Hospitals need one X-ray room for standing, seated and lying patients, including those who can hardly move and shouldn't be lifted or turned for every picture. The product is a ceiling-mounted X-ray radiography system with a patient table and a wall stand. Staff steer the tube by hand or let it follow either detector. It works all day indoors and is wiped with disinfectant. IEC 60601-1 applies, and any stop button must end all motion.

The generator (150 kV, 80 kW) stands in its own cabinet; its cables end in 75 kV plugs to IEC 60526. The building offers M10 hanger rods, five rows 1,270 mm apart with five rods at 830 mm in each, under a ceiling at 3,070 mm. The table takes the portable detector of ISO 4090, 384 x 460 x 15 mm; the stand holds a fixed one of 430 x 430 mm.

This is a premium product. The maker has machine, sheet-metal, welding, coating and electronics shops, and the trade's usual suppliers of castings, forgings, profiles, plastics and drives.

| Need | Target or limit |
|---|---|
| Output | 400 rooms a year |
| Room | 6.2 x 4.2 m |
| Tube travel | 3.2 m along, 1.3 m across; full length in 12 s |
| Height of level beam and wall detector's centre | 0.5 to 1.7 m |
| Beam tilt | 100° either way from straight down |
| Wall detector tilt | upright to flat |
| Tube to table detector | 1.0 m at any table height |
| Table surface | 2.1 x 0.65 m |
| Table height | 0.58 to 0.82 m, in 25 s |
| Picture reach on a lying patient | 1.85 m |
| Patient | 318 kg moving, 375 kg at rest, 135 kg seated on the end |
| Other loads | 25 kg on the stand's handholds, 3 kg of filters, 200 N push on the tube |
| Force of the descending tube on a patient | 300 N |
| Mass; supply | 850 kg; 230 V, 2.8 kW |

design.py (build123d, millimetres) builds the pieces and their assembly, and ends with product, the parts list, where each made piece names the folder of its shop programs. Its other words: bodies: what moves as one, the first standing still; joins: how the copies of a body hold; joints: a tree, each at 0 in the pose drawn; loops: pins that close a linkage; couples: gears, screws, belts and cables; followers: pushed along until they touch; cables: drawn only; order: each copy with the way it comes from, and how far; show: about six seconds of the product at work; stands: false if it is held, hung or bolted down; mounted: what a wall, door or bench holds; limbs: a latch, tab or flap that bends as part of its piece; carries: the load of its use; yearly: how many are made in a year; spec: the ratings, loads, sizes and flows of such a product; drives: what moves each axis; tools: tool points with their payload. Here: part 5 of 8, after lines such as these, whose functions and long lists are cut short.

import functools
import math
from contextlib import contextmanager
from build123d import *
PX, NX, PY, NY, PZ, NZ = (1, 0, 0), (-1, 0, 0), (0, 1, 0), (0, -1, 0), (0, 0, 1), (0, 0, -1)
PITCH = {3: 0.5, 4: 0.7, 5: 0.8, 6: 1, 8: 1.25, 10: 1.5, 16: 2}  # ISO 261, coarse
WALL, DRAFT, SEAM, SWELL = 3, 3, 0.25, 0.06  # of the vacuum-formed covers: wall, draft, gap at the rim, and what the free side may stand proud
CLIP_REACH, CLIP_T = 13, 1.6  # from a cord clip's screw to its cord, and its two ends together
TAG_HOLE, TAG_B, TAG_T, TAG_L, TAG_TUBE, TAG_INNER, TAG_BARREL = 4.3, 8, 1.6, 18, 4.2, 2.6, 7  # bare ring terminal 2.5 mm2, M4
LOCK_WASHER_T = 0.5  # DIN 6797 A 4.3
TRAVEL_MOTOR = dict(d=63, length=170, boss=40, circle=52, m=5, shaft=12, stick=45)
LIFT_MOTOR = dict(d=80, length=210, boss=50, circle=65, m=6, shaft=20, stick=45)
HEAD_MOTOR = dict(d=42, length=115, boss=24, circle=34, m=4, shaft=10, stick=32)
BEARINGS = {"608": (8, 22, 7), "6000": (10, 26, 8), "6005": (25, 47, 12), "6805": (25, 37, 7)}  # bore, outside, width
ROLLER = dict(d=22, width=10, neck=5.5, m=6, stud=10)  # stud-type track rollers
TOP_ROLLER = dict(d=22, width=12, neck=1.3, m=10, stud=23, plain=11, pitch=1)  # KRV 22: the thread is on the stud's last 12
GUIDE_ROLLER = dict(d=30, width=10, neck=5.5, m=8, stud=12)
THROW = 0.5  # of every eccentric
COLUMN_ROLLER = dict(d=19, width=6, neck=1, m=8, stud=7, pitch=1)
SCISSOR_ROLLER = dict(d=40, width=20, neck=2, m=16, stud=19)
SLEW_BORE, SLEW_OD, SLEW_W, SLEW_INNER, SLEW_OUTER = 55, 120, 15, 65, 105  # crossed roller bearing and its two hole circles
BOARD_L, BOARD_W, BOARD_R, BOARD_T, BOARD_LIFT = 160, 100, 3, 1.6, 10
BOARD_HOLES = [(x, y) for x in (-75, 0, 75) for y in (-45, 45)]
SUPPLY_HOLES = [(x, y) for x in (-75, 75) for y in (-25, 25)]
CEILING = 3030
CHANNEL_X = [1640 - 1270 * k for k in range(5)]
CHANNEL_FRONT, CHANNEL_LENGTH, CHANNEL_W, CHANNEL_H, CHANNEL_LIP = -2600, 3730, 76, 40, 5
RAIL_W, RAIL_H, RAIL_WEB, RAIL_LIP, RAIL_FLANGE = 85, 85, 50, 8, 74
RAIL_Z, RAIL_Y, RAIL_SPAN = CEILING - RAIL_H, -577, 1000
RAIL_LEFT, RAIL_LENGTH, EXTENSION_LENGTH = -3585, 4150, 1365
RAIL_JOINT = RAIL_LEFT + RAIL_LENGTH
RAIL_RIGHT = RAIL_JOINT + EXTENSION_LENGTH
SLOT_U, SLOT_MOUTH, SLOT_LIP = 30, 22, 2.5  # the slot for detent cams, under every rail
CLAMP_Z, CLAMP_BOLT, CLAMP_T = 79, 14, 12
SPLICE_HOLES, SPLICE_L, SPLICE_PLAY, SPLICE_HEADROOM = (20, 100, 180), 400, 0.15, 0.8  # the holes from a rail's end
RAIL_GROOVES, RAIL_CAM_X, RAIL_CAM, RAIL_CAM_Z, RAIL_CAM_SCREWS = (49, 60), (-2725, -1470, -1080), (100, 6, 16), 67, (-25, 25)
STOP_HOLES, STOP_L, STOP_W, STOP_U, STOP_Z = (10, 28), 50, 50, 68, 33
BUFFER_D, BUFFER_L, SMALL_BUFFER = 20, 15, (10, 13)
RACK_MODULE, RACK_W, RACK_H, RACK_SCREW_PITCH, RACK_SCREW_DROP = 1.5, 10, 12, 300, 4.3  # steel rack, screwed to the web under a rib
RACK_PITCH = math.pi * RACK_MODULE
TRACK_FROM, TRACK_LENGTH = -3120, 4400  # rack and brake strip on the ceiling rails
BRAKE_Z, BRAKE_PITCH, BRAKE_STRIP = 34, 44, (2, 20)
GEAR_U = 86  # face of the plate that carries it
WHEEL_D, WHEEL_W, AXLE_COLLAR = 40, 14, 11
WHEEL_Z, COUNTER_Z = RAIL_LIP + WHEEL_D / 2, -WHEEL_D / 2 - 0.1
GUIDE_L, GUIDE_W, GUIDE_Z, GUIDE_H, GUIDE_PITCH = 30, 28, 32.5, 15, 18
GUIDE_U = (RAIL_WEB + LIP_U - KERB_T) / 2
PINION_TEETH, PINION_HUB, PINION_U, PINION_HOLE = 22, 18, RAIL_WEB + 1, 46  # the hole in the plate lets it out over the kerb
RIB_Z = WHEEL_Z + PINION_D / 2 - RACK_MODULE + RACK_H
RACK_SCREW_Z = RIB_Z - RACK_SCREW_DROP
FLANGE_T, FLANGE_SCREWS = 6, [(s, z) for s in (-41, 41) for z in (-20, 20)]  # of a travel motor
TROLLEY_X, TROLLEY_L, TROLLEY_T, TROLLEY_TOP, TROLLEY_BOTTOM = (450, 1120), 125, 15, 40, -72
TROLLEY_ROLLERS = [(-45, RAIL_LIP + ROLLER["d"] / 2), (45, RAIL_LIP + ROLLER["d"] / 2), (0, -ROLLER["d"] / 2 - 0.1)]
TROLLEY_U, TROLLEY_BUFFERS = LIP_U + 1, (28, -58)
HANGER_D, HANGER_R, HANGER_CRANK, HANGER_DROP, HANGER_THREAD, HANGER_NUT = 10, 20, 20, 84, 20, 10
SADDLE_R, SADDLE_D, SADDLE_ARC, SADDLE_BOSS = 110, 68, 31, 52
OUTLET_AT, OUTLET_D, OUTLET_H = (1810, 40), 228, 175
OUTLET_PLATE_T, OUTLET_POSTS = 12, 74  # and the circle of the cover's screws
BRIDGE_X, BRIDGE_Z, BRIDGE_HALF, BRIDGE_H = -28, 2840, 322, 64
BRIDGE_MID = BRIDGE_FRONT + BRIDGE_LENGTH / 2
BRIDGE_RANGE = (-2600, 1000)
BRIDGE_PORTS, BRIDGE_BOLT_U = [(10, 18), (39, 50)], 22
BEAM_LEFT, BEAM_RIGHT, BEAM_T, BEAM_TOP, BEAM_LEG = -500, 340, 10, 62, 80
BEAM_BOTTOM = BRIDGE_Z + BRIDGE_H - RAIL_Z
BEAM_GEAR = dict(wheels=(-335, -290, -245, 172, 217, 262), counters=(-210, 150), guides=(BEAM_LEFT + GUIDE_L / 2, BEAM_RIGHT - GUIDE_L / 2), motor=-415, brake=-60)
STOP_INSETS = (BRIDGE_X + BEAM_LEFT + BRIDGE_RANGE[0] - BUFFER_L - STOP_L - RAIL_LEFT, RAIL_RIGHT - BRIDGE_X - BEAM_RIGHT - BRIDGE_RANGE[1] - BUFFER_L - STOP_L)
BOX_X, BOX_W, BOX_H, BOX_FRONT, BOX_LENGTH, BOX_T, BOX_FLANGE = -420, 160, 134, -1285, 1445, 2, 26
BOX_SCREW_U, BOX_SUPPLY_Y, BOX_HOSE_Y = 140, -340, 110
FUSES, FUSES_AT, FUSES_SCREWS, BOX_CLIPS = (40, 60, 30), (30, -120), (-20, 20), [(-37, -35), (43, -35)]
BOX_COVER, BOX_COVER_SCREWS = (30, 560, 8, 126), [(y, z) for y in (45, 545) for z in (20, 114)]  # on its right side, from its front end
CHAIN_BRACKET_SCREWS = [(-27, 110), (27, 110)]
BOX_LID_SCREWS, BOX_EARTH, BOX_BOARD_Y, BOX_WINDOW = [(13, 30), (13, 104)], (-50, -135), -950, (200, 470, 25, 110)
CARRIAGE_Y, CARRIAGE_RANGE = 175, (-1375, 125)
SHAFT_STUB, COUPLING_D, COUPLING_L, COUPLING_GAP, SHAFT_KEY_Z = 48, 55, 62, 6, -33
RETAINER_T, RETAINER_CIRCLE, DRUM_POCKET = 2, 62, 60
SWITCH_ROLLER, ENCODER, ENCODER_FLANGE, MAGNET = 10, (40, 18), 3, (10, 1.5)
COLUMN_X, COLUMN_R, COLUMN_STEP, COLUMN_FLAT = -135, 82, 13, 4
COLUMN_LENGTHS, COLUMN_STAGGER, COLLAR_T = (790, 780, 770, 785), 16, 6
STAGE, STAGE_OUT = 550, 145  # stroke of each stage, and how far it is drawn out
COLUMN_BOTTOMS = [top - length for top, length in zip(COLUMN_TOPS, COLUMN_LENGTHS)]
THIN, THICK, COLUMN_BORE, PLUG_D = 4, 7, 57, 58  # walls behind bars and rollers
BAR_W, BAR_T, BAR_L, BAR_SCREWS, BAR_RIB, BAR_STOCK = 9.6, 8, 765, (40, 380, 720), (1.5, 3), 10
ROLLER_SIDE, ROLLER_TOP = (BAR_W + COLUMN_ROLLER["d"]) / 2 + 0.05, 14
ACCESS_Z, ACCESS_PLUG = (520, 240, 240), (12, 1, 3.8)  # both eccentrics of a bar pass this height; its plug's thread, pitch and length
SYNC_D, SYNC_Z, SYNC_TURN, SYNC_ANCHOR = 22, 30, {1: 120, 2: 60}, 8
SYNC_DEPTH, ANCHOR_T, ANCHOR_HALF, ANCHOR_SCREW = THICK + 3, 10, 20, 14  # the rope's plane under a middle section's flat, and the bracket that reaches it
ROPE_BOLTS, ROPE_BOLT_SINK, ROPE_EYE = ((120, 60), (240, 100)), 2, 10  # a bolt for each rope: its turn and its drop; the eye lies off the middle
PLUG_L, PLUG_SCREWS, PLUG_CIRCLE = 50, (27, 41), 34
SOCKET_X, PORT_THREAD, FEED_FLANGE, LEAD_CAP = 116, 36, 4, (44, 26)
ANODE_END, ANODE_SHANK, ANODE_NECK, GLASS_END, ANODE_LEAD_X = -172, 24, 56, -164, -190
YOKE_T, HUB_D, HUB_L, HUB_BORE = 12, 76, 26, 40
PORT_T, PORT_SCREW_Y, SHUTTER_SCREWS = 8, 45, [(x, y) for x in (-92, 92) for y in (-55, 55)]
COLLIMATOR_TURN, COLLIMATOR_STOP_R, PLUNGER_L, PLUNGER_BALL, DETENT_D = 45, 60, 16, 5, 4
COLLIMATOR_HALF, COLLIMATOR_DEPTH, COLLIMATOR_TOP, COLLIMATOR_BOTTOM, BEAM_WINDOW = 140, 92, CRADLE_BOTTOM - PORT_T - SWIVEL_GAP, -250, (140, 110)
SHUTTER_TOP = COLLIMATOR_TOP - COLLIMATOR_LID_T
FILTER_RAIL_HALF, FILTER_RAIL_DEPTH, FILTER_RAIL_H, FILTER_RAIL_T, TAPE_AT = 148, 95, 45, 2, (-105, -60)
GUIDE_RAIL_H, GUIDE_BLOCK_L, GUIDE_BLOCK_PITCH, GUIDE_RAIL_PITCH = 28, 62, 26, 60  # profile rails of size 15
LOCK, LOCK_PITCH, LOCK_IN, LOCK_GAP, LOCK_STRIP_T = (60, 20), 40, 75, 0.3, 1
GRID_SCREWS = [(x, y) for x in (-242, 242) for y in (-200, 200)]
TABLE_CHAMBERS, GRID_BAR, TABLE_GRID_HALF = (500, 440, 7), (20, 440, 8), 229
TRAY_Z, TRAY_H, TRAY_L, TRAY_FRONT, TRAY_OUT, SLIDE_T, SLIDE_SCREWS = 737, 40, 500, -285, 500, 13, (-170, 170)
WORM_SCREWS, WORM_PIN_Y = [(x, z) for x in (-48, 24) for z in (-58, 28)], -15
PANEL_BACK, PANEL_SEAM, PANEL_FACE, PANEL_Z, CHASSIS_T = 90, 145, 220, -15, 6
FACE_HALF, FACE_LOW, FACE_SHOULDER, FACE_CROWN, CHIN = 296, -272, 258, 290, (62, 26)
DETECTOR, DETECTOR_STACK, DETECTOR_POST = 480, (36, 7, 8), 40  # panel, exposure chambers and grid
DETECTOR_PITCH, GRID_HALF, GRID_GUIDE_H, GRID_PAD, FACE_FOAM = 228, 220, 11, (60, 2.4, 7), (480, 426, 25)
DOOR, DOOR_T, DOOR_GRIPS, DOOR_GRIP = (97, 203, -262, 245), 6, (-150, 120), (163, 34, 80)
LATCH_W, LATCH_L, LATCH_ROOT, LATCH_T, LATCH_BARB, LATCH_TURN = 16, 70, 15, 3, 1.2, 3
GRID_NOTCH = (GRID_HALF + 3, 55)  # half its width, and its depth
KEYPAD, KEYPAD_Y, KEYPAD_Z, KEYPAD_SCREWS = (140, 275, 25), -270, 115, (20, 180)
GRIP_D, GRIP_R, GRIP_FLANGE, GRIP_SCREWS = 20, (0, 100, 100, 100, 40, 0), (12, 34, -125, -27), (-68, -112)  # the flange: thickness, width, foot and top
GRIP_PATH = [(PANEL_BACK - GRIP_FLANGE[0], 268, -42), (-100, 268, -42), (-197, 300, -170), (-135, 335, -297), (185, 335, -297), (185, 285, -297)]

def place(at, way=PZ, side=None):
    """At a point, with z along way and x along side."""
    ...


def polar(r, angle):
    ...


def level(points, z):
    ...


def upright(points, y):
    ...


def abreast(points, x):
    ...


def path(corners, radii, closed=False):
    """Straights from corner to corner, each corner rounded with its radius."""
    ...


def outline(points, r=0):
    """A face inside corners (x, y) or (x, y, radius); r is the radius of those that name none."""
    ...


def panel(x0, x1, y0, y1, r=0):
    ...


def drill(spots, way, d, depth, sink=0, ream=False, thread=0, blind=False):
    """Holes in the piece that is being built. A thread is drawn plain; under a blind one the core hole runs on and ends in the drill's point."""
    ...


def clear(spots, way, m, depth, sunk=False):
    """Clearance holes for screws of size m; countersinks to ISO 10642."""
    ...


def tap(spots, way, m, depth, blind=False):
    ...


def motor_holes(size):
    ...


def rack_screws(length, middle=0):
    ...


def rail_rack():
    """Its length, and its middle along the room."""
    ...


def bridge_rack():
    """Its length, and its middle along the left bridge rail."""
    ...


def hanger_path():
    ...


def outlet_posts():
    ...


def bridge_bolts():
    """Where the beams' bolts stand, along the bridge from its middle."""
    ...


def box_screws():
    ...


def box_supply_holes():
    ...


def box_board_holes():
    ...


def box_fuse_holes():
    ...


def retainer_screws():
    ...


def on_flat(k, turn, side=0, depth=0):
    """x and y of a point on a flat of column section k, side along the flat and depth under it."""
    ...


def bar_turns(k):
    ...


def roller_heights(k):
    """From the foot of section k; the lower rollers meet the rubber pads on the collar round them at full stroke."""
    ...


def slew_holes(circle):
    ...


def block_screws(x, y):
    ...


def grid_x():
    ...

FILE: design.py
def make_grid_guide():
    """x runs along it, and y outward from the grid's middle."""
    side, t = GRID_HALF + GRID_PAD[1] - 0.4, DETECTOR_STACK[2] + 0.4
    with BuildPart() as guide:
        with BuildSketch(Plane.YZ):
            add(outline([(side, 0), (DETECTOR / 2, 0), (DETECTOR / 2, GRID_GUIDE_H), (GRID_HALF - 6, GRID_GUIDE_H), (GRID_HALF - 6, t), (side, t)]))
        extrude(amount=DETECTOR / 2, both=True)
        clear([(end * DETECTOR_PITCH, DETECTOR_PITCH, GRID_GUIDE_H) for end in (-1, 1)], NZ, 4, GRID_GUIDE_H, sunk=True)
    return guide.part


def make_grid_pad():
    with BuildPart() as pad:
        Box(*GRID_PAD, align=(Align.CENTER, Align.MAX, Align.MIN))
    return pad.part


def make_grid_door():
    x0, x1, z0, z1 = DOOR
    with BuildPart() as door:
        with BuildSketch(Plane.XZ):
            add(panel(x0, x1, z0, z1, 8))
            with Locations(*[(DOOR_GRIP[0], z) for z in DOOR_GRIPS]):
                SlotOverall(DOOR_GRIP[2], DOOR_GRIP[1], rotation=90, mode=Mode.SUBTRACT)
            add(panel(x1 - LATCH_W, x1 + 10, PANEL_Z - LATCH_L / 2, PANEL_Z + LATCH_L / 2, 3), mode=Mode.SUBTRACT)  # for the latch
        extrude(amount=DOOR_T)
        clear([(grid_x() + DETECTOR_STACK[2] / 2, -DOOR_T, z) for z in DOOR_GRIPS], PY, 4, DOOR_T, sunk=True)
    return door.part


def make_door_grip():
    """Finger dish; its face lies on z = 0."""
    with BuildPart() as dish:
        with BuildSketch():
            SlotOverall(DOOR_GRIP[2] - 0.2, DOOR_GRIP[1] - 0.2, rotation=90)
        extrude(amount=-DOOR_T)
        with BuildSketch():
            SlotOverall(DOOR_GRIP[2] - 4, DOOR_GRIP[1] - 4, rotation=90)
        extrude(amount=1.5 - DOOR_T, mode=Mode.SUBTRACT)
    return dish.part


def make_door_latch():
    """Its root is bonded in the door. Its arm springs toward +x and hooks behind the face's wall; a thumb pushes it back. z runs outward from the door's back."""
    half, edge = LATCH_L / 2 - 0.1, PANEL_SEAM + GRID_NOTCH[1] - DOOR[1] - 0.3
    wall = GRID_NOTCH[1] * math.tan(math.radians(DRAFT)) + WALL + 0.5
    with BuildPart() as latch:
        with BuildSketch():
            add(panel(0.1 - LATCH_W, 2, -half, LATCH_ROOT - half, 3))
            add(panel(edge - LATCH_T, edge, -half + 5, 0))
            add(panel(4 - LATCH_W, 2, 0, half - 2, 2))
        extrude(amount=DOOR_T + 3)
        with BuildSketch(Plane.XZ.offset(4 - half)):
            add(outline([(edge - LATCH_T, 0), (edge, 0), (edge, -wall), (edge + LATCH_BARB + 0.3, -wall), (edge - 1, -wall - 5), (edge - LATCH_T, -wall - 5)]))
        extrude(amount=14)
    return latch.part


def make_keypad():
    """Its root lies on x = 0 and its keys face -y."""
    width, height, t = KEYPAD
    with BuildPart() as pad:
        with BuildSketch(Plane.XZ):
            add(outline([(0, -height / 2), (0, height / 2), (-width, height / 2, 16), (-width, -height / 2, 16)]))
        extrude(amount=t / 2, both=True)
        with BuildSketch(Plane.XZ.offset(t / 2)):
            with Locations((-width / 2, 85)):
                Circle(20)
            with Locations((-width / 2, 20)), PolarLocations(24, 4):
                Circle(9)
            with Locations((-width / 2, -70)), GridLocations(40, 28, 2, 3):
                RectangleRounded(28, 18, 4)
        extrude(amount=2)
        drill([(0, 0, z - KEYPAD_Z) for z in KEYPAD_SCREWS], NX, 4, 14)
    return pad.part


def grip_path(hand):
    return [(x, hand * y, z) for x, y, z in GRIP_PATH]


def patient_grip(hand):
    corners = grip_path(hand)
    with BuildPart() as grip:
        with BuildSketch(Plane.YZ.offset(corners[0][0])), Locations(corners[0][1:]):
            Circle(GRIP_D / 2)
        sweep(path=path(corners, GRIP_R))
    return grip.part


def make_grip_flange():
    """Its back lies on x = 0."""
    t, width, low, high = GRIP_FLANGE
    with BuildPart() as flange:
        with BuildSketch(Plane.YZ):
            add(panel(-width / 2, width / 2, low, high, 12))
        extrude(amount=-t)
        tap([(0, 0, z) for z in GRIP_SCREWS], NX, 8, t)
    return flange.part


def make_near_grip():
    return patient_grip(-1)


def make_far_grip():
    return patient_grip(1)


# ======================================================================= where each copy stands, what carries it, and the order of assembly

PIECES, PLACES, BODIES, JOINS, JOINTS, COUPLES, LOOPS, STEPS = {}, {}, {"room": []}, [], [], [], [], [[]]
STANDARD = {"cap": "ISO4762", "button": "ISO7380", "sunk": "ISO10642", "set": "ISO4026"}


class Mount:
    """A frame on a body; spots and ways are given in it."""

    def __init__(self, body, frame=Location()):
        self.body, self.frame = body, frame

    def at(self, spot=Location(), body=None):
        return Mount(body or self.body, self.frame * spot)

    def point(self, *p):
        return [round(v, 4) for v in (self.frame * Pos(*p)).position]

    def way(self, v):
        return [round(c, 6) for c in (self.frame * Pos(*v)).position - self.frame.position]

    def lay(self, name, *spots):
        copies = []
        for spot in spots or [Location()]:
            PLACES.setdefault(name, []).append(self.frame * spot)
            copies.append(f"{name}-{len(PLACES[name])}")
        BODIES.setdefault(self.body, []).extend(copies)
        return copies

    def via(self, p, way):
        """A point of a cable."""
        return [self.body, self.point(*p), self.way(tuple(Vector(*way).normalized()))]

    def step(self, copies, way, travel, then=None):
        """They come from way; then is a further move out, where that isn't enough."""
        moves = {"path": [self.way([v * travel for v in way]), self.way(then)]} if then else {"from": self.way(way), "travel": travel}
        STEPS[-1].append({"put": copies[:], **(moves if STEPS[-1] else {})})
        return copies

    def fit(self, name, way, travel, *spots):
        return self.step(self.lay(name, *spots), way, travel)

    def screw(self, kind, m, length, spots, way, then=None):
        """Screws that are driven along way from these spots; all have a thread-locking patch."""
        name, back = f"{kind.capitalize()} screw M{m}x{length}".replace("Sunk", "Countersunk"), tuple(-v for v in way)
        PIECES[name] = {"bought": f"{STANDARD[kind]} M{m}x{length}", "finish": "zinc steel"}
        return self.step(self.lay(name, *[place(spot, back) for spot in spots]), back, length + 2, then)

    def standoff(self, m, length, spots, way):
        """Standoffs that rise along way from these spots."""
        name = f"Standoff M{m}x{length}"
        bought(name, f"hexagon standoff M{m} x {length}, male and female", "zinc steel", "steel", round(0.02 * m * m * length, 1), stud(m, 1.5 * m) + tapped([(0, 0, length)], NZ, m, min(2.5 * m, length - 3)))
        return self.fit(name, way, 2 * m, *[place(spot, way) for spot in spots])

    def pin(self, d, length, spot, way):
        name = f"Dowel pin {d}x{length}"
        PIECES[name] = {"bought": f"ISO2338 {d}x{length}"}
        return self.fit(name, tuple(-v for v in way), length + 2, place(spot, way))

    def circlip(self, d, shaft, spot, way):
        join(self.fit(f"Circlip {d}", way, 6, place(spot, way)), shaft, "snap")

    def clinch(self, sheet, spots, way):
        """Nuts that stand out along way from these spots of a sheet."""
        join(self.fit("Clinch nut", way, 4, *[place(spot, way) for spot in spots]), sheet, "press")

    def earth(self, length=8, travel=5):
        """An earth tag on the origin, under a screw of its own; gives the end of its wire."""
        self.fit("Earth tag", PZ, travel)
        self.fit("Toothed washer", PZ, travel, Pos(0, 0, TAG_T))
        self.screw("cap", 4, length, [(0, 0, TAG_T + LOCK_WASHER_T)], NZ)
        return self.via((TAG_L - TAG_B / 2, 0, TAG_TUBE / 2), NX)

    def cord_clip(self, length=8):
        """On the origin; gives the point of the cord, which runs along y."""
        self.fit("Cord clip", PZ, 5)
        self.screw("cap", 4, length, [(0, 0, CLIP_T)], NZ)
        return self.via((-CLIP_REACH, 0, 6.85), PY)

    def joint(self, name, kind, moves, at, axis, **more):
        JOINTS.append({"name": name, "type": kind, "on": self.body, "moves": moves, "at": self.point(*at), "axis": self.way(axis), **more})
        return self.at(body=moves)

    @contextmanager
    def group(self, name, way, travel):
        """What is fitted inside is built aside, and then comes from way as one."""
        STEPS.append([])
        yield
        name = f"{name} {sum(map(len, PLACES.values()))}"
        steps = STEPS.pop()
        self.step(["@" + name], way, travel)
        STEPS[-1].insert(-1, {"group": name, "steps": steps})


def join(first, second, how):
    """Each of the first with each of the second."""
    JOINS.extend([a, b, how] for a in first for b in second)


def couple(follows, drive, ratio, **how):
    COUPLES.append({"follows": follows, "drive": drive, "ratio": round(ratio, 6), **how})


def copies(name, piece):
    return [spot * piece for spot in PLACES[name]]


def tapped(spots, way, m, depth, male=False, pitch=None):
    return [{"male": male, "d": m, "pitch": pitch or PITCH[m], "from": list(p), "to": [a + b * depth for a, b in zip(p, way)]} for p in spots]


def stud(m, length, pitch=None):
    return tapped([(0, 0, 0)], NZ, m, length, True, pitch)


def made(material, finish, *names):
    for name in names:
        PIECES[name] = {"folder": name.lower().replace(" ", "_").replace("-", "_"), "material": material, "finish": finish}


def bought(name, label, finish, material, grams, threads=(), **more):
    PIECES[name] = {"bought": label, "finish": finish, "material": material, "grams": grams, **({"threads": threads} if threads else {}), **more}


# ---- made pieces
WHITE, DARK, GREY, LIME = "#f1f0ee", "#55565a", "#9b9b9a", "#b3d452"
made("aluminium 6063-T6", "aluminium", "Ceiling channel", "Ceiling rail", "Rail extension", "Rail clamp", "Bridge rail", "Rail splice")
made("aluminium 6063-T6", WHITE + " paint", "Stand duct", "Drive beam", "Brake beam", "Bridge tie", "Outer section", "Second section", "Third section", "Inner section", "Cross beam", "Near stand side", "Far stand side", "Stand strip")
made("aluminium 6061-T6", "aluminium", "Outlet plate", "Pack block", "Rail cam", "Motor flange", "End stop", "Guide block", "Left side plate", "Right side plate", "Spring wall", "Rear wall", "Motor wall", "Column plate", "Floor plate", "Sheave cheek", "Rope drum",
     "Column plug", "Motor plate", "Head hub", "Yoke plate", "Tube cradle", "Tube clamp", "Console plate", "Supply plate", "Grid bar", "End strip", "Stand head plate", "Motor upright", "Bearing upright",
     "Stand drum", "Stand tie", "Side block", "Detector chassis", "Edge rail", "Cross stop")
made("aluminium 6061-T6", WHITE + " paint", "Trolley plate", "Tube housing", "Tube horn", "Tube cap", "Near arm plate", "Far arm plate", "Tilt bracket")
made("aluminium 6061-T6", "#303134 paint", "Port plate")
made("aluminium 5052-H32", WHITE + " paint", "Bridge box", "Box end", "Box lid", "Box cover", "Chain bracket", "Stand panel", "Top arm lid", "Bottom arm lid")
made("aluminium 5052-H32", DARK + " paint", "Filter rail", "Detector carrier", "Detector tray")
made("aluminium A356", "aluminium", "L-block")
made("steel DC01", WHITE + " paint", "Middle tier half", "Upper tier half", "Table apron", "Rear apron", "Tier splice", "Tier hanger")
made("steel DC01", DARK + " paint", "Plinth half", "Pedal plate")
made("steel DC01", GREY + " paint", "Foot back", "Foot lid")
made("stainless steel 430", "stainless steel", "Lock strip", "Rail brake strip", "Bridge brake strip")
made("mild steel S235", GREY + " paint", "Foot side", "Stand base")
made("mild steel S235", "#303134 paint", "Table base", "Base post", "Deck post", "Pivot lug", "Table deck", "Deck rib", "Inner arm", "Outer arm", "Inner arm tie", "Outer arm tie", "Outer weight", "Inner weight")
made("mild steel S235", "zinc steel", "Middle spacer", "Side spacer", "Bearing retainer", "Collimator lid", "Cross tie", "Roller block", "Sync anchor")
made("alloy steel 42CrMo4", "#303134 paint", "Roller track")
made("spring steel", "steel", "Track strip")
made("aluminium 5052-H32", "aluminium", "Hose bracket")
made("steel C45", "steel", "Guide bar", "Drum shaft", "Swivel gear", "Tilt gear", "Swivel pinion", "Tilt pinion", "Tilt stop")
made("alloy steel 42CrMo4", "steel", "Pivot pin", "Push pin", "Centre pin", "Tilt shaft")
made("free-cutting steel 11SMnPb30", "steel", "Wheel axle", "Eccentric axle", "Collimator flange")
made("alloy steel 42CrMo4", "zinc steel", "Hose hanger")
made("stainless steel 304", "stainless steel", "Near grip", "Far grip", "Grip flange")
made("acetal (POM)", "white plastic", "Wheel", "Rope sheave", "Left bridge cap", "Right bridge cap", "Weight shoe", "Tray handle")
made("structural steel S355", WHITE + " paint", "Outer collar", "Second collar", "Third collar")
made("ABS V0", WHITE + " plastic", "Hose outlet", "Front carriage cover", "Rear carriage cover", "Arm pan", "Arm lid", "Arm hood", "Tube cover", "Collimator cover", "Console back", "Console frame", "Stand pack",
     "Stand cap", "Detector housing", "Face post", "Grid door", "Beam cap", "Button cap")
made("ABS V0", LIME + " plastic", "Detector face")
made("PA12", GREY + " plastic", "Door grip")
made("PA12", "black plastic", "Door latch")
made("PVC", "#5c8f45 plastic", "Rail strip")
made("PVC", "#1f78b8 plastic", "Bridge strip")
made("PVC", GREY + " plastic", "Grid guide")
made("phenolic laminate", "brown plastic", "Stator support", "Neck support", "Anode support", "Anode cup", "End barrier")
made("phenolic laminate", "#c0dc72 plastic", "Top skin")
made("phenolic laminate", GREY + " plastic", "Bottom skin")
PIECES["Hose hanger"]["threads"] = tapped([hanger_path()[0]], NZ, HANGER_D, HANGER_THREAD + HANGER_NUT + 3, True) + tapped([hanger_path()[-1]], PZ, HANGER_D, HANGER_THREAD, True)
PIECES["Trolley plate"]["threads"] = tapped([(0, TROLLEY_T / 2, TROLLEY_BOTTOM)], PZ, HANGER_D, HANGER_THREAD + 2)

# ---- bought pieces
for name, size, label, grams in (("Travel", TRAVEL_MOTOR, "planetary gear motor 16:1, brushless 24 V 130 W, with driver, absolute encoder and CAN plug", 2100),
                                 ("Stand lift", TRAVEL_MOTOR, "planetary gear motor 56:1, brushless 24 V 130 W, with driver, brake, absolute encoder and CAN plug", 2400),
                                 ("Lift", LIFT_MOTOR, "planetary gear motor 160:1, brushless 24 V 200 W, with driver, brake, absolute encoder and CAN plug", 4600),
                                 ("Head", HEAD_MOTOR, "planetary gear motor 100:1, brushless 24 V 50 W, with driver, brake, absolute encoder and CAN plug", 750)):
    bought(name + " motor", label, "#303134 paint", "steel", grams, tapped(level(motor_holes(size), 0), NZ, size["m"], 12))
    bought(name + " motor shaft", label, "steel", "steel", round(size["shaft"] ** 2 * 0.35))
for name, size, grams in (("Track roller", ROLLER, 40), ("Guide roller", GUIDE_ROLLER, 65), ("Scissor roller", SCISSOR_ROLLER, 240)):
    bought(name, f"stud-type track roller {size['d']} x {size['width']}, stud M{size['m']}", "steel", "steel", grams, stud(size["m"], size["stud"]))
for name, sleeve in (("Column roller", ""), ("Eccentric column roller", " on an eccentric sleeve")):
    bought(name, f"stud-type needle track roller 19 x 6{sleeve}, stud M8 x 1, 4 kN static", "steel", "steel", 16, stud(COLUMN_ROLLER["m"], COLUMN_ROLLER["stud"], COLUMN_ROLLER["pitch"]))
for size in BEARINGS:
    for name in (f"Bearing {size}", f"Bearing {size} inner ring", f"Bearing {size} outer ring"):
        PIECES[name] = {"bought": f"BEARING {size}"}
for name, grams in (("Rail rack", 3550), ("Bridge rack", 1700), ("Rack pinion", 110)):
    bought(name, "steel rack set, module 1.5, 10 x 12, drilled, in butted lengths, with a hardened pinion of 22 teeth", "blackened steel", "steel", grams,
           tapped([(0, 13, 7)], NY, 6, 7) if "pinion" in name else ())
for name, grams in (("Slew outer ring", 560), ("Slew inner ring", 440)):
    bought(name, "crossed roller bearing 55 x 120 x 15, sealed, with tapped rings", "steel", "steel", grams, tapped(level(slew_holes(SLEW_OUTER if "outer" in name else SLEW_INNER), 0), PZ, 5, SLEW_W))
for name, finish, material, grams in (("Insert envelope", "clear", "glass", 700), ("Insert anode", "#77726c paint", "steel", 2100), ("Insert cathode", "steel", "steel", 350)):
    bought(name, "rotating-anode X-ray tube insert, 150 kV 80 kW, foci 0.6 and 1.2", finish, material, grams, tapped([(0, 0, ANODE_END)], PZ, 8, 18) if "anode" in name else ())
for name, finish in (("Blue key", "#1f5fb8"), ("Green key", "#4c9a3c"), ("White key", "#fafafa"), ("Yellow key", "#e6c229")):
    bought(name, f"push button 12 mm, 24 V, {name.split()[0].lower()} cap", finish + " plastic", "PC", 6)
for name, grams in (("Cross rail", 880), ("Carrier rail", 1140), ("Guide carriage", 180)):
    bought(name, "profile rail guide, size 15", "steel", "steel", grams, tapped(level(block_screws(0, 0), GUIDE_RAIL_H), NZ, 4, 10) if "carriage" in name else ())
for name, grams in (("Actuator case", 3900), ("Actuator rod", 1100)):
    bought(name, "linear actuator 24 V 240 W, 12 kN at 7 mm/s, stroke 150, self-locking, with safety nut, end switches, position sensor, soft-start driver and CAN plug", GREY + " paint" if "case" in name else "steel", "steel", grams)
bought("Belt axis", "belt axis, stroke 450, with gear motor 24 V 30 W, driver, brake, encoder and CAN plug", "aluminium", "aluminium", 1600)
bought("Belt slider", PIECES["Belt axis"]["bought"], "aluminium", "aluminium", 140, tapped(level(block_screws(0, 0), GUIDE_RAIL_H), NZ, 4, 8))
bought("Slide channel", "three-member telescopic slide 550 long, travel 500, 45 kg a pair, with hold-in detent", "zinc steel", "steel", 480, tapped([(0, y, 0) for y in SLIDE_SCREWS], PX, 4, 4.5))
bought("Slide runner", PIECES["Slide channel"]["bought"], "zinc steel", "steel", 300, tapped([(SLIDE_T, y, 0) for y in SLIDE_SCREWS], NX, 4, 7))
bought("Worm gear motor", "worm gear motor 2000:1, 24 V 60 W, self-locking, hollow shaft 25, with driver, absolute encoder and CAN plug", "#303134 paint", "aluminium", 3300, tapped(upright(WORM_SCREWS, 0), PY, 6, 14))
bought("Worm wheel", PIECES["Worm gear motor"]["bought"], "steel", "steel", 700)
bought("Slip hub", "one-way slip hub 40 x 34 with flange, keyed bore 12: freewheel 40 N m, slips the other way at 4.5 N m", "steel", "steel", 330)
bought("Stand rope switch", "twin slack-rope switch 24 V, sprung plungers of 9 mm travel with rollers 20 long, with positive opening", "black plastic", "PA6", 60)
bought("Side roller", "stud-type track roller 22 x 10 with polyamide tyre, stud M6", "white plastic", "steel", 25, stud(ROLLER["m"], ROLLER["stud"]))
bought("Spring case", "spiral spring cassette 200 x 22, pre-wound 12 turns, 6 to 8 N m over 4 turns", "zinc steel", "steel", 1100)
bought("Spring roll", PIECES["Spring case"]["bought"], "blackened steel", "spring steel", 1700)
bought("Slot nut", "channel nut M8", "zinc steel", "steel", 27, tapped([(0, 0, 0)], PZ, 8, 8))
bought("Rail buffer", "rubber buffer 20 x 15, stud M6", "black rubber", "rubber", 9, stud(6, 12))
bought("Small buffer", "rubber buffer 10 x 13, stud M4", "black rubber", "rubber", 3, stud(4, 8))
bought("Rail brake", "permanent-magnet brake 24 V 8 W, 250 N, with poles that float 3 mm either way, opens under current", "zinc steel", "steel", 380, tapped([(k * BRAKE_PITCH / 2, 0, 0) for k in (-1, 1)], PZ, 5, 12))
bought("Power supply", "enclosed power supply 230 V to 24 V, 600 W, with mains fuse, fan and thermal cut-out", "aluminium", "aluminium", 950, tapped(level(SUPPLY_HOLES, 0), PZ, 4, 8))
bought("Crane supply", "enclosed power supply 230 V to 24 V, 1600 W, with mains fuse, fan and thermal cut-out", "aluminium", "aluminium", 1800, tapped(level(SUPPLY_HOLES, 0), PZ, 4, 8))
bought("Feed fuses", "fuse block 32 V 80 A, two ways, with blade fuses of 25 A", "black plastic", "PA6", 90, tapped([(0, y, 0) for y in FUSES_SCREWS], PZ, 4, 8))

bought("Board pillar", "round spacer 6 x 10, tapped M3", "brass", "brass", 2, tapped([(0, 0, 0)], PZ, 3, BOARD_LIFT))
bought("Hanger nut", "flange nut DIN 6923 M10", "zinc steel", "steel", 12, tapped([(0, 0, 0)], PZ, HANGER_D, HANGER_NUT))
bought("Rope switch", "twin slack-rope switch 24 V, sprung roller plungers of 9 mm travel, with positive opening", "black plastic", "PA6", 45)
bought("Drum encoder", "magnetic multi-turn absolute encoder 24 V, without bearings, with CAN plug", "black plastic", "aluminium", 90)
bought("Encoder magnet", "diametral magnet 10 x 1.5", "steel", "NdFeB", 0.9)
bought("Coupling", "flexible one-way slip coupling 72 x 62, keyed bores 25 and 20: freewheel 120 N m, slips the other way at 12 N m", "steel", "steel", 1100, tapped([(0, COUPLING_D / 2, z) for z in (12, COUPLING_L - 12)], NY, 8, 17.5))
bought("Shaft key", "parallel key DIN6885 A 8 x 7 x 25, steel C45", "steel", "steel C45", 10.24)
bought("Circlip 10", "shaft circlip DIN 471 10 x 1, groove 9.6 x 1.1", "blackened steel", "spring steel", 0.4)
bought("Circlip 30", "shaft circlip DIN 471 30 x 1.5, groove 28.6 x 1.6", "blackened steel", "spring steel", 3.2)
bought("Spring pin", "slotted spring pin ISO 8752 8 x 40, heavy duty, 42.76 kN", "blackened steel", "spring steel", 8.9)
bought("Earth tag", "bare ring terminal 2.5 mm2, M4", "tin", "copper, tinned", 1.2)
bought("Toothed washer", "toothed lock washer DIN 6797 A 4.3", "zinc steel", "spring steel", 0.12)
bought("Cord clip", "P-clip 9 mm, band 12 wide, rubber-lined steel", "zinc steel", "steel", 6)
bought("Housing spacer", "spacer 21 x 8.4 x 4", "zinc steel", "steel", 9)
bought("Port grommet", "grommet for a 30 mm hole, groove 4", "black rubber", "rubber", 4)
bought("Port seal", "O-ring 39 x 2, FKM", "black rubber", "rubber FKM", 0.7)
bought("Lead disc", "lead shielding disc 155 x 2", "#6d7076 paint", "lead", 430)
bought("Oil cushion", "expansion cushion for an X-ray tube housing, 450 cm3, FKM", "black rubber", "rubber FKM", 90)
bought("Face foam", "rigid PMI foam sheet 25 mm, 50 kg/m3", "white plastic", "PVC", 260)
bought("Grid pad", "self-adhesive felt pad 60 x 7", "#303134 plastic", "felt", 0.3)
bought("Hose balancer", "spring balancer 3 to 5 kg, rope 2 m", WHITE + " plastic", "ABS", 1300)
bought("Balancer spacer", "spacer 20 x 9 x 92", "aluminium", "aluminium", 62)
bought("Cover spacer", "spacer 10 x 4.5 x 10", "white plastic", "PA6", 1)
bought("Long motor spacer", "spacer 12 x 6.6 x 45", "aluminium", "aluminium", 10)
bought("Short motor spacer", "spacer 12 x 6.6 x 35", "aluminium", "aluminium", 8)
bought("Sync sheave", "rope sheave 22 on a ball bearing, hub tapped M4", "white plastic", "acetal", 6, tapped([(0, 0, 0)], PZ, 4, 5.4))
bought("Stop pad", "self-adhesive rubber buffer 12 x 6 x 8", "black rubber", "rubber", 0.7)
bought("Access plug", "flush screw plug M12 x 1 x 4, with hexagon socket", WHITE + " plastic", "PA6", 0.5, stud(ACCESS_PLUG[0], ACCESS_PLUG[2], ACCESS_PLUG[1]))
bought("Hose saddle", "festoon saddle, two screwed shells that clamp a 55 mm hose, tapped M10", WHITE + " plastic", "PA6", 160, tapped([(0, 0, SADDLE_BOSS)], NZ, HANGER_D, HANGER_THREAD + 1))
bought("Hose gland", "snap-in fitting for 55 mm corrugated hose", WHITE + " plastic", "PA6", 35)
bought("Stand hose gland", "snap-in fitting for 36 mm corrugated hose", WHITE + " plastic", "PA6", 20)
bought("Thin grommet", "grommet for a 10 mm hole, groove 1.5", "black rubber", "rubber", 1)
bought("Thick grommet", "grommet for a 10 mm hole, groove 6", "black rubber", "rubber", 1)
bought("Clinch nut", "self-clinching nut M4, knurled", "zinc steel", "steel", 0.8, tapped([(0, 0, 2.1)], NZ, 4, 4))
bought("Tube seal", "O-ring 157 x 3, FKM", "black rubber", "rubber FKM", 6)
bought("Lead liner", "lead shielding sleeve 160 x 2", "#6d7076 paint", "lead", 4300)
bought("Tube stator", "X-ray tube stator 230 V 180 Hz, with thermal switch", "copper", "copper", 2400)
bought("HV socket", "high-voltage receptacle 75 kV, three pins, IEC 60526", "#7a4a2a plastic", "bakelite", 160)
bought("HV plug", "angled high-voltage cable plug 75 kV, three pins, IEC 60526", GREY + " plastic", "bakelite", 280)
bought("Socket seal", "O-ring 47 x 2, FKM", "black rubber", "rubber FKM", 0.9)
bought("Stator feed-through", "oil-tight feed-through M36 x 1.5, five wires, 500 V", "brass", "brass", 120, stud(PORT_THREAD, 5.5, 1.5))
bought("Horn liner", "lead shielding cup 50 x 2", "#6d7076 paint", "lead", 370)
bought("Lead cap", "lead shielding cap 44 x 2", "#6d7076 paint", "lead", 100)
bought("Port shield", "lead shielding ring 58 x 2", "#6d7076 paint", "lead", 30)
bought("Collimator bush", "flanged plain bush 80 x 84 x 10", "white plastic", "acetal", 13)
bought("Stop washer", "washer 10 x 6.4 x 0.5", "zinc steel", "steel", 0.2)
bought("Anode washer", "washer ISO 7089 8", "zinc steel", "steel", 1.8)
bought("Friction ring", "felt ring 106 x 86 x 1.5", "#303134 plastic", "felt", 1.5)
bought("Plunger case", "spring ball plunger M8 x 16, 30 N", "blackened steel", "steel", 4, tapped([(0, 0, PLUNGER_L)], NZ, 8, PLUNGER_L, True))
bought("Plunger ball", PIECES["Plunger case"]["bought"], "steel", "steel", 0.5)
bought("Thin hose gland", "snap-in fitting for 20 mm corrugated hose", GREY + " plastic", "PA6", 8)
bought("Force sensor", "six-axis force and torque sensor 76 x 26, hollow, 1000 N and 80 N m, 24 V with CAN", "aluminium", "aluminium", 260,
       tapped(level(slew_holes(SLEW_INNER), 0), PZ, 5, 11) + tapped(level(slew_holes(SLEW_INNER), HUB_L), NZ, 5, 11))
bought("Console spacer", "spacer 10 x 4.5 x 40", "aluminium", "aluminium", 7)
bought("Glass tape", "black acrylic foam tape 1 mm, die-cut", "black plastic", "acrylic", 20)
bought("Head stop button", "emergency stop button 16 mm, red mushroom, latching, two break contacts, 24 V", "#c0281e plastic", "PC", 25)
bought("Beam window", "X-ray port window M36 x 1.5, 0.7 mm aluminium", "aluminium", "aluminium", 40, stud(PORT_THREAD, 11, 1.5))
bought("Shutter unit", "motorised collimator shutter 24 V 40 W with field lamp, mirror and camera", "#6d7076 paint", "steel", 6500,
       tapped(level(SHUTTER_SCREWS, 0), NZ, 5, 12) + tapped(level(SHUTTER_SCREWS, COLLIMATOR_BOTTOM + WALL - SHUTTER_TOP), PZ, 4, 12))
bought("Shutter knob", "control knob 28 with a knurled 6 mm shaft", GREY + " plastic", "ABS", 12)
bought("Dose meter", "dose-area meter chamber 24 V with tape measure", "#6f7074 plastic", "PC", 750, tapped([(0, side * (FILTER_RAIL_DEPTH - 9), 0) for side in (-1, 1)], PZ, 4, 10))
bought("Cover glass", "touch glass 304 x 235 x 2", "clear", "glass", 355)
bought("Display", "display module 12.1 inch, 260.5 x 204, 24 V 15 W, with controller, CAN and Ethernet", "#3c8c1e plastic", "glass", 620)
bought("Arm bush", "flanged bronze bush 30 x 34 x 22", "bronze", "sintered bronze", 40)
bought("Glide pad", "self-adhesive glide pad 30 x 12", "white plastic", "acetal", 4)
bought("Rail clamp unit", "spring-closed clamp for a profile rail of size 15, 24 V 6 W, 400 N, opens under current", "zinc steel", "steel", 300, tapped(level(block_screws(0, 0), GUIDE_RAIL_H), NZ, 4, 10))
bought("Top roller", "stud-type track roller KRV 22, stud M10 x 1, 8.5 kN static", "steel", "steel", 45, tapped([(0, 0, -TOP_ROLLER["plain"])], NZ, TOP_ROLLER["m"], TOP_ROLLER["stud"] - TOP_ROLLER["plain"], True, TOP_ROLLER["pitch"]))
bought("Top buffer", "rubber buffer 20 x 25, stud M6", "black rubber", "rubber", 14, stud(6, 12))
bought("Shim ring", "shim ring DIN 988 30 x 42 x 1", "steel", "steel", 5)
bought("Table chambers", "three-field ionisation chamber 24 V", "aluminium", "aluminium", 1400, tapped(level(GRID_SCREWS, 0), NZ, 4, TABLE_CHAMBERS[2]))
bought("Radio receiver", "receiver for a wireless hand control, 24 V 1 W, with CAN plug", "black plastic", "ABS", 30)
bought("Tilt spacer", "support washer 25 x 29 x 2", "steel", "steel", 3)
bought("Top lock", "permanent-magnet lock 24 V 6 W, with floating poles, opens under current", "zinc steel", "steel", 115, tapped([(k * LOCK_PITCH / 2, 0, 0) for k in (-1, 1)], PZ, 5, 12))
bought("Top core", "rigid PMI foam sheet 9 mm, 110 kg/m3", "white plastic", "PVC", 1510)
bought("Stop button", "emergency stop button 16 mm, two break contacts, 24 V", "#b9b9b8 plastic", "PC", 25)
bought("Hand switch", "wireless hand control with rail clip", WHITE + " plastic", "ABS", 260)
bought("Cassette", "wireless flat-panel detector 35 x 43, ISO 4090", "#303134 plastic", "PC", 2800)
bought("Table grid", "anti-scatter grid 458 x 440 in its frame", "#303134 plastic", "aluminium", 1700)
bought("Pedal", "foot switch 24 V 2 A", "#3c3d40 plastic", "PA6", 420, tapped([(x, -50, 0) for x in (-50, 50)], PZ, 4, 10))
bought("Flat panel", "flat-panel detector 43 x 43, 24 V 30 W, with Ethernet", GREY + " paint", "aluminium", 11700)
bought("Exposure chambers", "five-field ionisation chamber 24 V", "aluminium", "aluminium", 1500)
bought("Stand grid", "anti-scatter grid 516 x 440 in its frame", "#303134 plastic", "aluminium", 2600, tapped([(-FACE_HALF, z, DETECTOR_STACK[2] / 2) for z in DOOR_GRIPS], PX, 4, 12))
bought("Keypad", "keypad 24 V with CAN, and a stop button with two break contacts", "#e6e6e4 plastic", "ABS", 520, tapped([(0, 0, z - KEYPAD_Z) for z in KEYPAD_SCREWS], NX, 4, 14))
made("FR4", "green plastic", "Axis board")

room, DRIVES = Mount("room"), []


def drive(joint, by, rated, peak, speed):
    """The bridge and the carriage are held by their rail brakes."""
    DRIVES.append({"joint": joint, "by": by, "rated": rated, "peak": peak, "speed": speed, "brake": True})


def fit_motor(mount, name, rotor, travel):
    """A gear motor on the mount's origin, its shaft along z on a hinge of its own."""
    shaft = mount.joint(rotor, "hinge", rotor, (0, 0, 0), PZ)
    return mount.step(mount.lay(name + " motor") + shaft.lay(name + " motor shaft"), NZ, travel), shaft


def fit_bearing(mount, size, inner_body, way, travel):
    """Its outer ring stands on the mount."""
    outer, inner = mount.lay(f"Bearing {size} outer ring"), mount.at(body=inner_body).lay(f"Bearing {size} inner ring")
    mount.step(outer + inner, way, travel)
    return outer, inner


def fit_board(mount, standoffs=True):
    """Over the mount's origin."""
    if standoffs:
        mount.standoff(3, BOARD_LIFT, level(BOARD_HOLES, 0), PZ)
    mount.fit("Axis board", PZ, 30, Pos(0, 0, BOARD_LIFT))
    mount.screw("cap", 3, 6, level(BOARD_HOLES, BOARD_LIFT + BOARD_T), NZ)


def fit_wheel(mount, t, eccentric=False):
    """On the face of a plate of thickness t, along the mount's z."""
    seat, hole, mount = (WHEEL_W - BEARINGS["6000"][2]) / 2, mount, mount.at(Pos(THROW * eccentric, 0, 0))
    with mount.group("wheel", PZ, 25):
        axle = mount.fit("Eccentric axle" if eccentric else "Wheel axle", PZ, 0)
        tyre = mount.fit("Wheel", PZ, 20, Pos(0, 0, AXLE_COLLAR - seat))
        bearing = mount.fit("Bearing 6000", PZ, 20, Pos(0, 0, AXLE_COLLAR))
        join(bearing, axle, "press")
        join(bearing, tyre, "snap")
        mount.circlip(10, axle, (0, 0, AXLE_COLLAR + BEARINGS["6000"][2] + 0.05), PZ)
    hole.screw("cap", 6, 25, [(0, 0, -t)], PZ)


def fit_running_gear(track, hand, t, stations, joint):
    """Wheels and guides on one plate, with the drive of a joint or else the brake. The track's y is the rail's u.
    The two end wheels are fixed; eccentrics set the others to share the load, and the counter wheels to their play. The guide rollers need no setting."""
    for s, z in [(s, WHEEL_Z) for s in stations["wheels"]] + [(s, COUNTER_Z) for s in stations["counters"]]:
        fit_wheel(track.at(place((hand * s, GEAR_U, z), NY)), t, z < 0 or min(stations["wheels"]) < s < max(stations["wheels"]))
    for s in stations["guides"]:
        track.fit("Guide block", NY, 10, Pos(hand * s, GEAR_U, GUIDE_Z))
        track.screw("cap", 5, 20, [(hand * s + k * GUIDE_PITCH / 2, GEAR_U + t, GUIDE_Z) for k in (-1, 1)], NY)
        if joint:
            track.fit("Guide roller", NZ, 14, place((hand * s, GUIDE_U, GUIDE_Z - GUIDE_H / 2), NZ))
    if not joint:
        track.fit("Rail brake", NY, 10, place((hand * stations["brake"], GEAR_U, BRAKE_Z), NY))
        track.screw("cap", 5, 20, [(hand * stations["brake"] + k * BRAKE_PITCH / 2, GEAR_U + t, BRAKE_Z) for k in (-1, 1)], NY)
        return None
    face = track.at(place((hand * stations["motor"], GEAR_U + t + FLANGE_T, WHEEL_Z), NY))
    with face.group("travel drive", NZ, 60):
        face.fit("Motor flange", PZ, 0)
        motor, shaft = fit_motor(face, "Travel", joint + " pinion", 50)
        face.screw("sunk", 5, 16, level(motor_holes(TRAVEL_MOTOR), FLANGE_T), NZ)
        hub = GEAR_U + t + FLANGE_T - PINION_U - RACK_W - PINION_HUB
        pinion_ = shaft.fit("Rack pinion", PZ, 35, Pos(0, 0, hub))
        shaft.screw("set", 6, 8, [(0, TRAVEL_MOTOR["shaft"] / 2 + 8, hub + 7)], NY)
    face.screw("cap", 6, 16, level(FLANGE_SCREWS, 0), PZ)
    drive(joint, motor, 235, 470, 375)
    return pinion_


def fit_rack(track, name, length, middle):
    track.fit(name, PY, 40, Pos(middle, RAIL_WEB, RIB_Z))
    track.screw("button", 4, 16, [(x, RAIL_WEB + RACK_W, RACK_SCREW_Z) for x in rack_screws(length, middle)], NY)


def fit_slot_strip(track, name, middle, rails, turn=0):
    join(track.fit(name, NZ, 10, Pos(middle, SLOT_U, 0) * Rot(0, 0, turn)), rails, "snap")


# ---- ceiling
MOUNTED = room.fit("Ceiling channel", NZ, 0, *[Pos(x, CHANNEL_FRONT, CEILING) for x in CHANNEL_X])
tracks = {hand: room.at(Pos(0, RAIL_Y - hand * RAIL_SPAN / 2, RAIL_Z) * Rot(0, 0, 90 - 90 * hand)) for hand in (1, -1)}
CLAMP_U = (-CLAMP_BOLT, RAIL_FLANGE + CLAMP_BOLT)
for hand, track in tracks.items():
    for u in CLAMP_U[::-1]:
        track.fit("Slot nut", NY, 1700, *[Pos(hand * x, u, RAIL_H + CHANNEL_LIP) for x in CHANNEL_X])
for hand, track in tracks.items():
    onward = (hand, 0, 0)
    with track.group("rail", NZ, 100):
        rails = track.fit("Ceiling rail", NZ, 0, Pos(hand * (RAIL_LEFT + RAIL_LENGTH / 2), 0, 0))
        track.fit("Rail splice", onward, SPLICE_L / 2 + 5, Pos(hand * RAIL_JOINT, 0, 0))
        track.screw("button", 6, 12, [(hand * (RAIL_JOINT - x), SLOT_U, 8) for x in SPLICE_HOLES], PZ)
        rails += track.fit("Rail extension", onward, SPLICE_L / 2 + 5, Pos(hand * (RAIL_JOINT + EXTENSION_LENGTH / 2), 0, 0))
        track.screw("button", 6, 12, [(hand * (RAIL_JOINT + x), SLOT_U, 8) for x in SPLICE_HOLES], PZ)
        fit_slot_strip(track, "Rail strip", hand * (RAIL_LEFT + RAIL_RIGHT) / 2, rails, 90 - 90 * hand)
        if hand > 0:
            fit_rack(track, "Rail rack", *rail_rack())
        else:
            join(track.fit("Rail brake strip", PY, 40, Pos(-TRACK_FROM - TRACK_LENGTH / 2, RAIL_WEB, BRAKE_Z)), rails, "glue")
            track.fit("Rail cam", PY, 40, *[Pos(-x, RAIL_WEB, RAIL_CAM_Z) for x in RAIL_CAM_X])
            track.screw("button", 4, 12, [(s - x, RAIL_WEB + RAIL_CAM[1], RAIL_CAM_Z) for x in RAIL_CAM_X for s in RAIL_CAM_SCREWS], NY)
    for u, turn, way in zip(CLAMP_U, (0, 180), (NY, PY)):
        track.fit("Rail clamp", way, 10, *[Pos(hand * x, u, RAIL_H) * Rot(0, 0, turn) for x in CHANNEL_X])
        track.screw("cap", 8, 25, [(hand * x, u, RAIL_H - CLAMP_T) for x in CHANNEL_X], PZ)

# ---- bridge
TROLLEY_TOW, TROLLEY_ROOM = (-1600, -1080), TROLLEY_L + 2 * SMALL_BUFFER[1]
TROLLEY_PARK = [RAIL_RIGHT - STOP_L - (1.5 - k) * TROLLEY_ROOM - x for k, x in enumerate(TROLLEY_X)]
bridge = room.joint("bridge", "slide", "bridge", (BRIDGE_X, RAIL_Y, RAIL_Z), PX, range=list(BRIDGE_RANGE), after={"second trolley": TROLLEY_PARK[1], "first trolley": TROLLEY_PARK[0]}).at(Pos(BRIDGE_X, 0, 0))
spans = {hand: bridge.at(Pos(hand * BRIDGE_HALF, BRIDGE_MID, BRIDGE_Z) * Rot(0, 0, 90 * hand)) for hand in (-1, 1)}
box = bridge.at(Pos(BOX_X, BOX_FRONT, BRIDGE_Z + BRIDGE_H - BOX_H))
with bridge.group("bridge", PX, RAIL_RIGHT - BRIDGE_X - BEAM_LEFT + 20):
    with box.group("box", NZ, 0):
        duct = box.fit("Bridge box", NZ, 0)
        front = box.fit("Box end", NY, 30)
        join(duct, front, "weld")
        box.clinch(front, upright(CHAIN_BRACKET_SCREWS, BOX_T), PY)
        box.fit("Chain bracket", NY, 10)
        box.screw("button", 4, 10, upright(CHAIN_BRACKET_SCREWS, -BOX_T), PY)
        box.clinch(duct, abreast(BOX_COVER_SCREWS, BOX_W / 2 - BOX_T), NX)
        box_board = box.at(Pos(0, BOX_BOARD_Y - BOX_FRONT, BOX_T) * Rot(0, 0, 90))
        box_board.fit("Board pillar", PZ, 5, *[Pos(*p) for p in BOARD_HOLES])
        box.screw("cap", 3, 6, box_board_holes(), PZ)
        fit_board(box_board, False)
        box.fit("Box cover", PX, 10, Pos(BOX_W / 2, 0, 0))
        box.screw("button", 4, 10, abreast(BOX_COVER_SCREWS, BOX_W / 2 + BOX_T), NX)
        box.clinch(duct, [(x, y, z - BOX_T) for x, y, z in box_screws()], NZ)
        stud_ = box.at(Pos(BOX_EARTH[0], BOX_EARTH[1] - BOX_FRONT, BOX_T))
        stud_.clinch(duct, [(0, 0, 0)], PZ)
        box.clinch(duct, [(x, y - BOX_FRONT, BOX_T) for x, y in BOX_CLIPS], PZ)
        box.step(box.lay("Crane supply", Pos(0, BOX_SUPPLY_Y - BOX_FRONT, BOX_T) * Rot(0, 0, 90)), PZ, 10, (0, 700, 0))
        box.screw("button", 4, 6, box_supply_holes(), PZ)
        box_earth = stud_.at(Pos(0, 0, 2.1)).earth(6)
        fuses = box.at(Pos(FUSES_AT[0], FUSES_AT[1] - BOX_FRONT, BOX_T))
        fuses.fit("Feed fuses", PZ, BOX_H)
        box.screw("button", 4, 8, box_fuse_holes(), PZ)
        box_cords = [box.at(Pos(x, y - BOX_FRONT, BOX_T + 2.1) * Rot(0, 0, turn)).cord_clip(6) for (x, y), turn in zip(BOX_CLIPS, (180, 0))]
        rear = box.at(Pos(0, BOX_LENGTH, 0) * Rot(0, 0, 180))
        with rear.group("box lid", NY, 30):
            lid = rear.fit("Box lid", NY, 0)
            for side in (-1, 1):
                rear.clinch(lid, abreast(BOX_LID_SCREWS, side * (BOX_W / 2 - 2 * BOX_T)), (-side, 0, 0))
        for side in (-1, 1):
            rear.screw("button", 4, 8, abreast(BOX_LID_SCREWS, side * BOX_W / 2), (-side, 0, 0))
        join(box.fit("Hose gland", NZ, 10, place((0, BOX_HOSE_Y - BOX_FRONT, 0), NZ)), duct, "snap")
    for hand, track in tracks.items():
        track = bridge.at(track.frame)
        with track.group("beam", PZ, 30):
            track.fit("Drive beam" if hand > 0 else "Brake beam", PZ, 0)
            if pinion_ := fit_running_gear(track, hand, BEAM_T, BEAM_GEAR, "bridge" if hand > 0 else None):
                couple("bridge pinion", "bridge", 360 / (RACK_PITCH * PINION_TEETH), between=pinion_ + ["Rail rack-1"], unit=True)
        track.screw("cap", 4, 16, [(hand * (BOX_X + side * (BOX_W - BOX_FLANGE) / 2), BOX_SCREW_U, BEAM_BOTTOM + BEAM_T) for side in (-1, 1)], NZ)
    for hand, span in spans.items():
        with span.group("bridge rail", NZ, 30):
            rail = span.fit("Bridge rail", NZ, 0)
            fit_slot_strip(span, "Bridge strip", 0, rail)
            if hand < 0:
                fit_rack(span, "Bridge rack", *bridge_rack())
            else:
                join(span.fit("Bridge brake strip", PY, 40, Pos(0, RAIL_WEB, BRAKE_Z)), rail, "glue")
        span.screw("cap", 8, 20, [(hand * s, BRIDGE_BOLT_U, BRIDGE_H + BEAM_T) for s in bridge_bolts()], NZ)

# ---- hose trolleys, rail stops and outlet
saddles = []
# The trolleys run free: the bridge pushes them to the right by their buffers, and the hose tows them to the left.
# With the bridge at its left end the hose's three lengths of 1900, 1230 and 1740 have to span 1810, 1190 and at most 1530.
for k, x in enumerate(TROLLEY_X):
    name = ("first", "second")[k] + " trolley"
    clear_way = {"bridge": BRIDGE_RANGE[0], **({"first trolley": TROLLEY_TOW[0]} if k else {"second trolley": TROLLEY_PARK[1]})}
    trolley = tracks[-1].joint(name, "slide", name, (-x, TROLLEY_U, 0), NX, range=[TROLLEY_TOW[k], TROLLEY_PARK[k]], after=clear_way, holds_by="load").at(Pos(-x, TROLLEY_U, 0))
    with trolley.group(name, NX, RAIL_RIGHT - x + 100):
        plate = trolley.fit("Trolley plate", PZ, 0)
        trolley.fit("Track roller", NY, 12, *[place(p, NY) for p in upright(TROLLEY_ROLLERS, 0)])
        for side in (-1, 1):
            trolley.fit("Small buffer", (side, 0, 0), 10, *[place((side * TROLLEY_L / 2, TROLLEY_T / 2, z), (side, 0, 0)) for z in TROLLEY_BUFFERS])
        with trolley.group("hanger", NZ, 25):
            trolley.fit("Hose hanger", NZ, 0, Pos(0, TROLLEY_T / 2, TROLLEY_BOTTOM))
            trolley.fit("Hanger nut", PZ, 35, place((0, TROLLEY_T / 2, TROLLEY_BOTTOM), NZ))
        saddles.append(trolley.at(Pos(HANGER_CRANK, TROLLEY_T / 2, TROLLEY_BOTTOM - HANGER_DROP - SADDLE_BOSS) * Rot(0, 0, 180)))
        saddles[-1].fit("Hose saddle", NZ, 25)
for hand, track in tracks.items():
    for x, turn in ((RAIL_LEFT + STOP_INSETS[0], 90 - 90 * hand), (RAIL_RIGHT - STOP_INSETS[1] * (hand > 0), 90 + 90 * hand)):
        stop = track.at(Pos(hand * x, RAIL_WEB, STOP_Z) * Rot(0, turn, 0))
        stop.fit("End stop", PY, 40)
        stop.screw("cap", 6, 60, [(s, STOP_W, 0) for s in STOP_HOLES], NY)
        stop.fit("Rail buffer", PX, 14, place((STOP_L, STOP_U - RAIL_WEB, 0), PX))
outlet = room.at(place((*OUTLET_AT, CEILING + CHANNEL_H), NZ))
MOUNTED += outlet.fit("Outlet plate", PZ, 20)
join(outlet.fit("Hose gland", PZ, 10, Pos(0, 0, OUTLET_PLATE_T)), ["Outlet plate-1"], "snap")
for lift in (0, 1):
    length = (OUTLET_H - WALL - OUTLET_PLATE_T) // 2
    outlet.standoff(4, length, level(outlet_posts(), OUTLET_PLATE_T + lift * length), PZ)
for turn in (90, 270):
    half = outlet.at(Rot(0, 0, turn))
    half.fit("Hose outlet", PZ, OUTLET_H)
    half.screw("button", 4, 10, level(outlet_posts()[2:], OUTLET_H + SEAM), NZ)

# ---- carriage and telescope
carriage = bridge.joint("carriage", "slide", "carriage", (0, CARRIAGE_Y, BRIDGE_Z), PY, range=list(CARRIAGE_RANGE)).at(Pos(0, CARRIAGE_Y, BRIDGE_Z))
column, SECTIONS, COLLARS = carriage.at(Pos(COLUMN_X, 0, 0)), ["Outer section", "Second section", "Third section", "Inner section"], ["Outer collar", "Second collar", "Third collar"]
STAGE_RANGE = [STAGE_OUT - STAGE, STAGE_OUT]
tubes = [column]
for k, name in enumerate(("second stage", "third stage")):
    tubes.append(tubes[-1].joint(name, "slide", SECTIONS[k + 1].lower(), (0, 0, COLUMN_BOTTOMS[k]), PZ, range=STAGE_RANGE))
    couple(name, "lift", 1 / 3, cable=True)
tubes.append(column.joint("lift", "slide", "inner section", (0, 0, COLUMN_BOTTOMS[2]), PZ, range=[3 * end for end in STAGE_RANGE], after={"carriage": -1100}))  # its whole stroke lies beside the table
tubes = [tube.at(Pos(0, 0, bottom)) for tube, bottom in zip(tubes, COLUMN_BOTTOMS)]

def fit_section(k):
    tube = tubes[k]
    on = lambda turn, z, side=0, depth=0: (*on_flat(k, turn, side, depth), z)
    out = lambda turn, sign=1: (*polar(sign, turn), 0)
    with tube.group(SECTIONS[k].lower(), PZ, COLUMN_LENGTHS[k]):
        tube.fit(SECTIONS[k], PZ, 0)
        for turn in bar_turns(k) if k < 3 else ():
            tube.fit("Guide bar", PZ, COLUMN_LENGTHS[k], Pos(on(turn, 0, 0, THIN)) * Rot(0, 0, turn))
            tube.screw("sunk", 4, 12, [on(turn, z) for z in BAR_SCREWS], out(turn, -1))
            tube.fit("Access plug", out(turn), 6, place(on(turn, ACCESS_Z[k], ROLLER_SIDE), out(turn), PZ))
        for turn in bar_turns(k - 1) if k > 0 else ():
            for name, side in (("Column roller", -ROLLER_SIDE), ("Eccentric column roller", ROLLER_SIDE)):  # the eccentric one takes the play off the bar
                tube.fit(name, out(turn), 8, *[place(on(turn, z, side), out(turn), PZ) for z in roller_heights(k)])
        if k in SYNC_TURN:
            tube.fit("Sync sheave", NZ, 50, place(on(SYNC_TURN[k], SYNC_Z, 0, THICK), out(SYNC_TURN[k], -1), PZ))
            tube.screw("sunk", 4, 12, [on(SYNC_TURN[k], SYNC_Z)], out(SYNC_TURN[k], -1))
        if k == 1:
            turn, z = SYNC_TURN[2], COLUMN_LENGTHS[k] - SYNC_ANCHOR
            tube.fit("Sync anchor", PZ, 20, Pos(on(turn, z, 0, THIN)) * Rot(0, 0, turn))
            tube.screw("sunk", 4, 12, [on(turn, z, side * ANCHOR_SCREW) for side in (-1, 1)], out(turn, -1))
        if k == 3:
            for turn, drop in ROPE_BOLTS:
                tube.screw("sunk", 10, 75, [on(turn, COLUMN_LENGTHS[k] - drop, 0, ROPE_BOLT_SINK)], out(turn, -1))
            tube.fit("Column plug", NZ, PLUG_L + 5)
            for turn in bar_turns(1):
                tube.screw("sunk", 6, 20, [on(turn, z) for z in PLUG_SCREWS], out(turn, -1))


def fit_retainer(mount):
    mount.fit("Bearing retainer", PZ, 5)
    mount.screw("button", 4, 10, level(retainer_screws(), RETAINER_T), NZ)


def fit_encoder(mount, shaft_end, shaft, screw):
    """Its face stands on the mount, and its magnet on the shaft's end."""
    join(shaft_end.fit("Encoder magnet", PZ, 10), shaft, "glue")
    mount.fit("Drum encoder", PZ, 10)
    mount.screw("button", 4, screw, level(retainer_screws(), ENCODER_FLANGE), NZ)
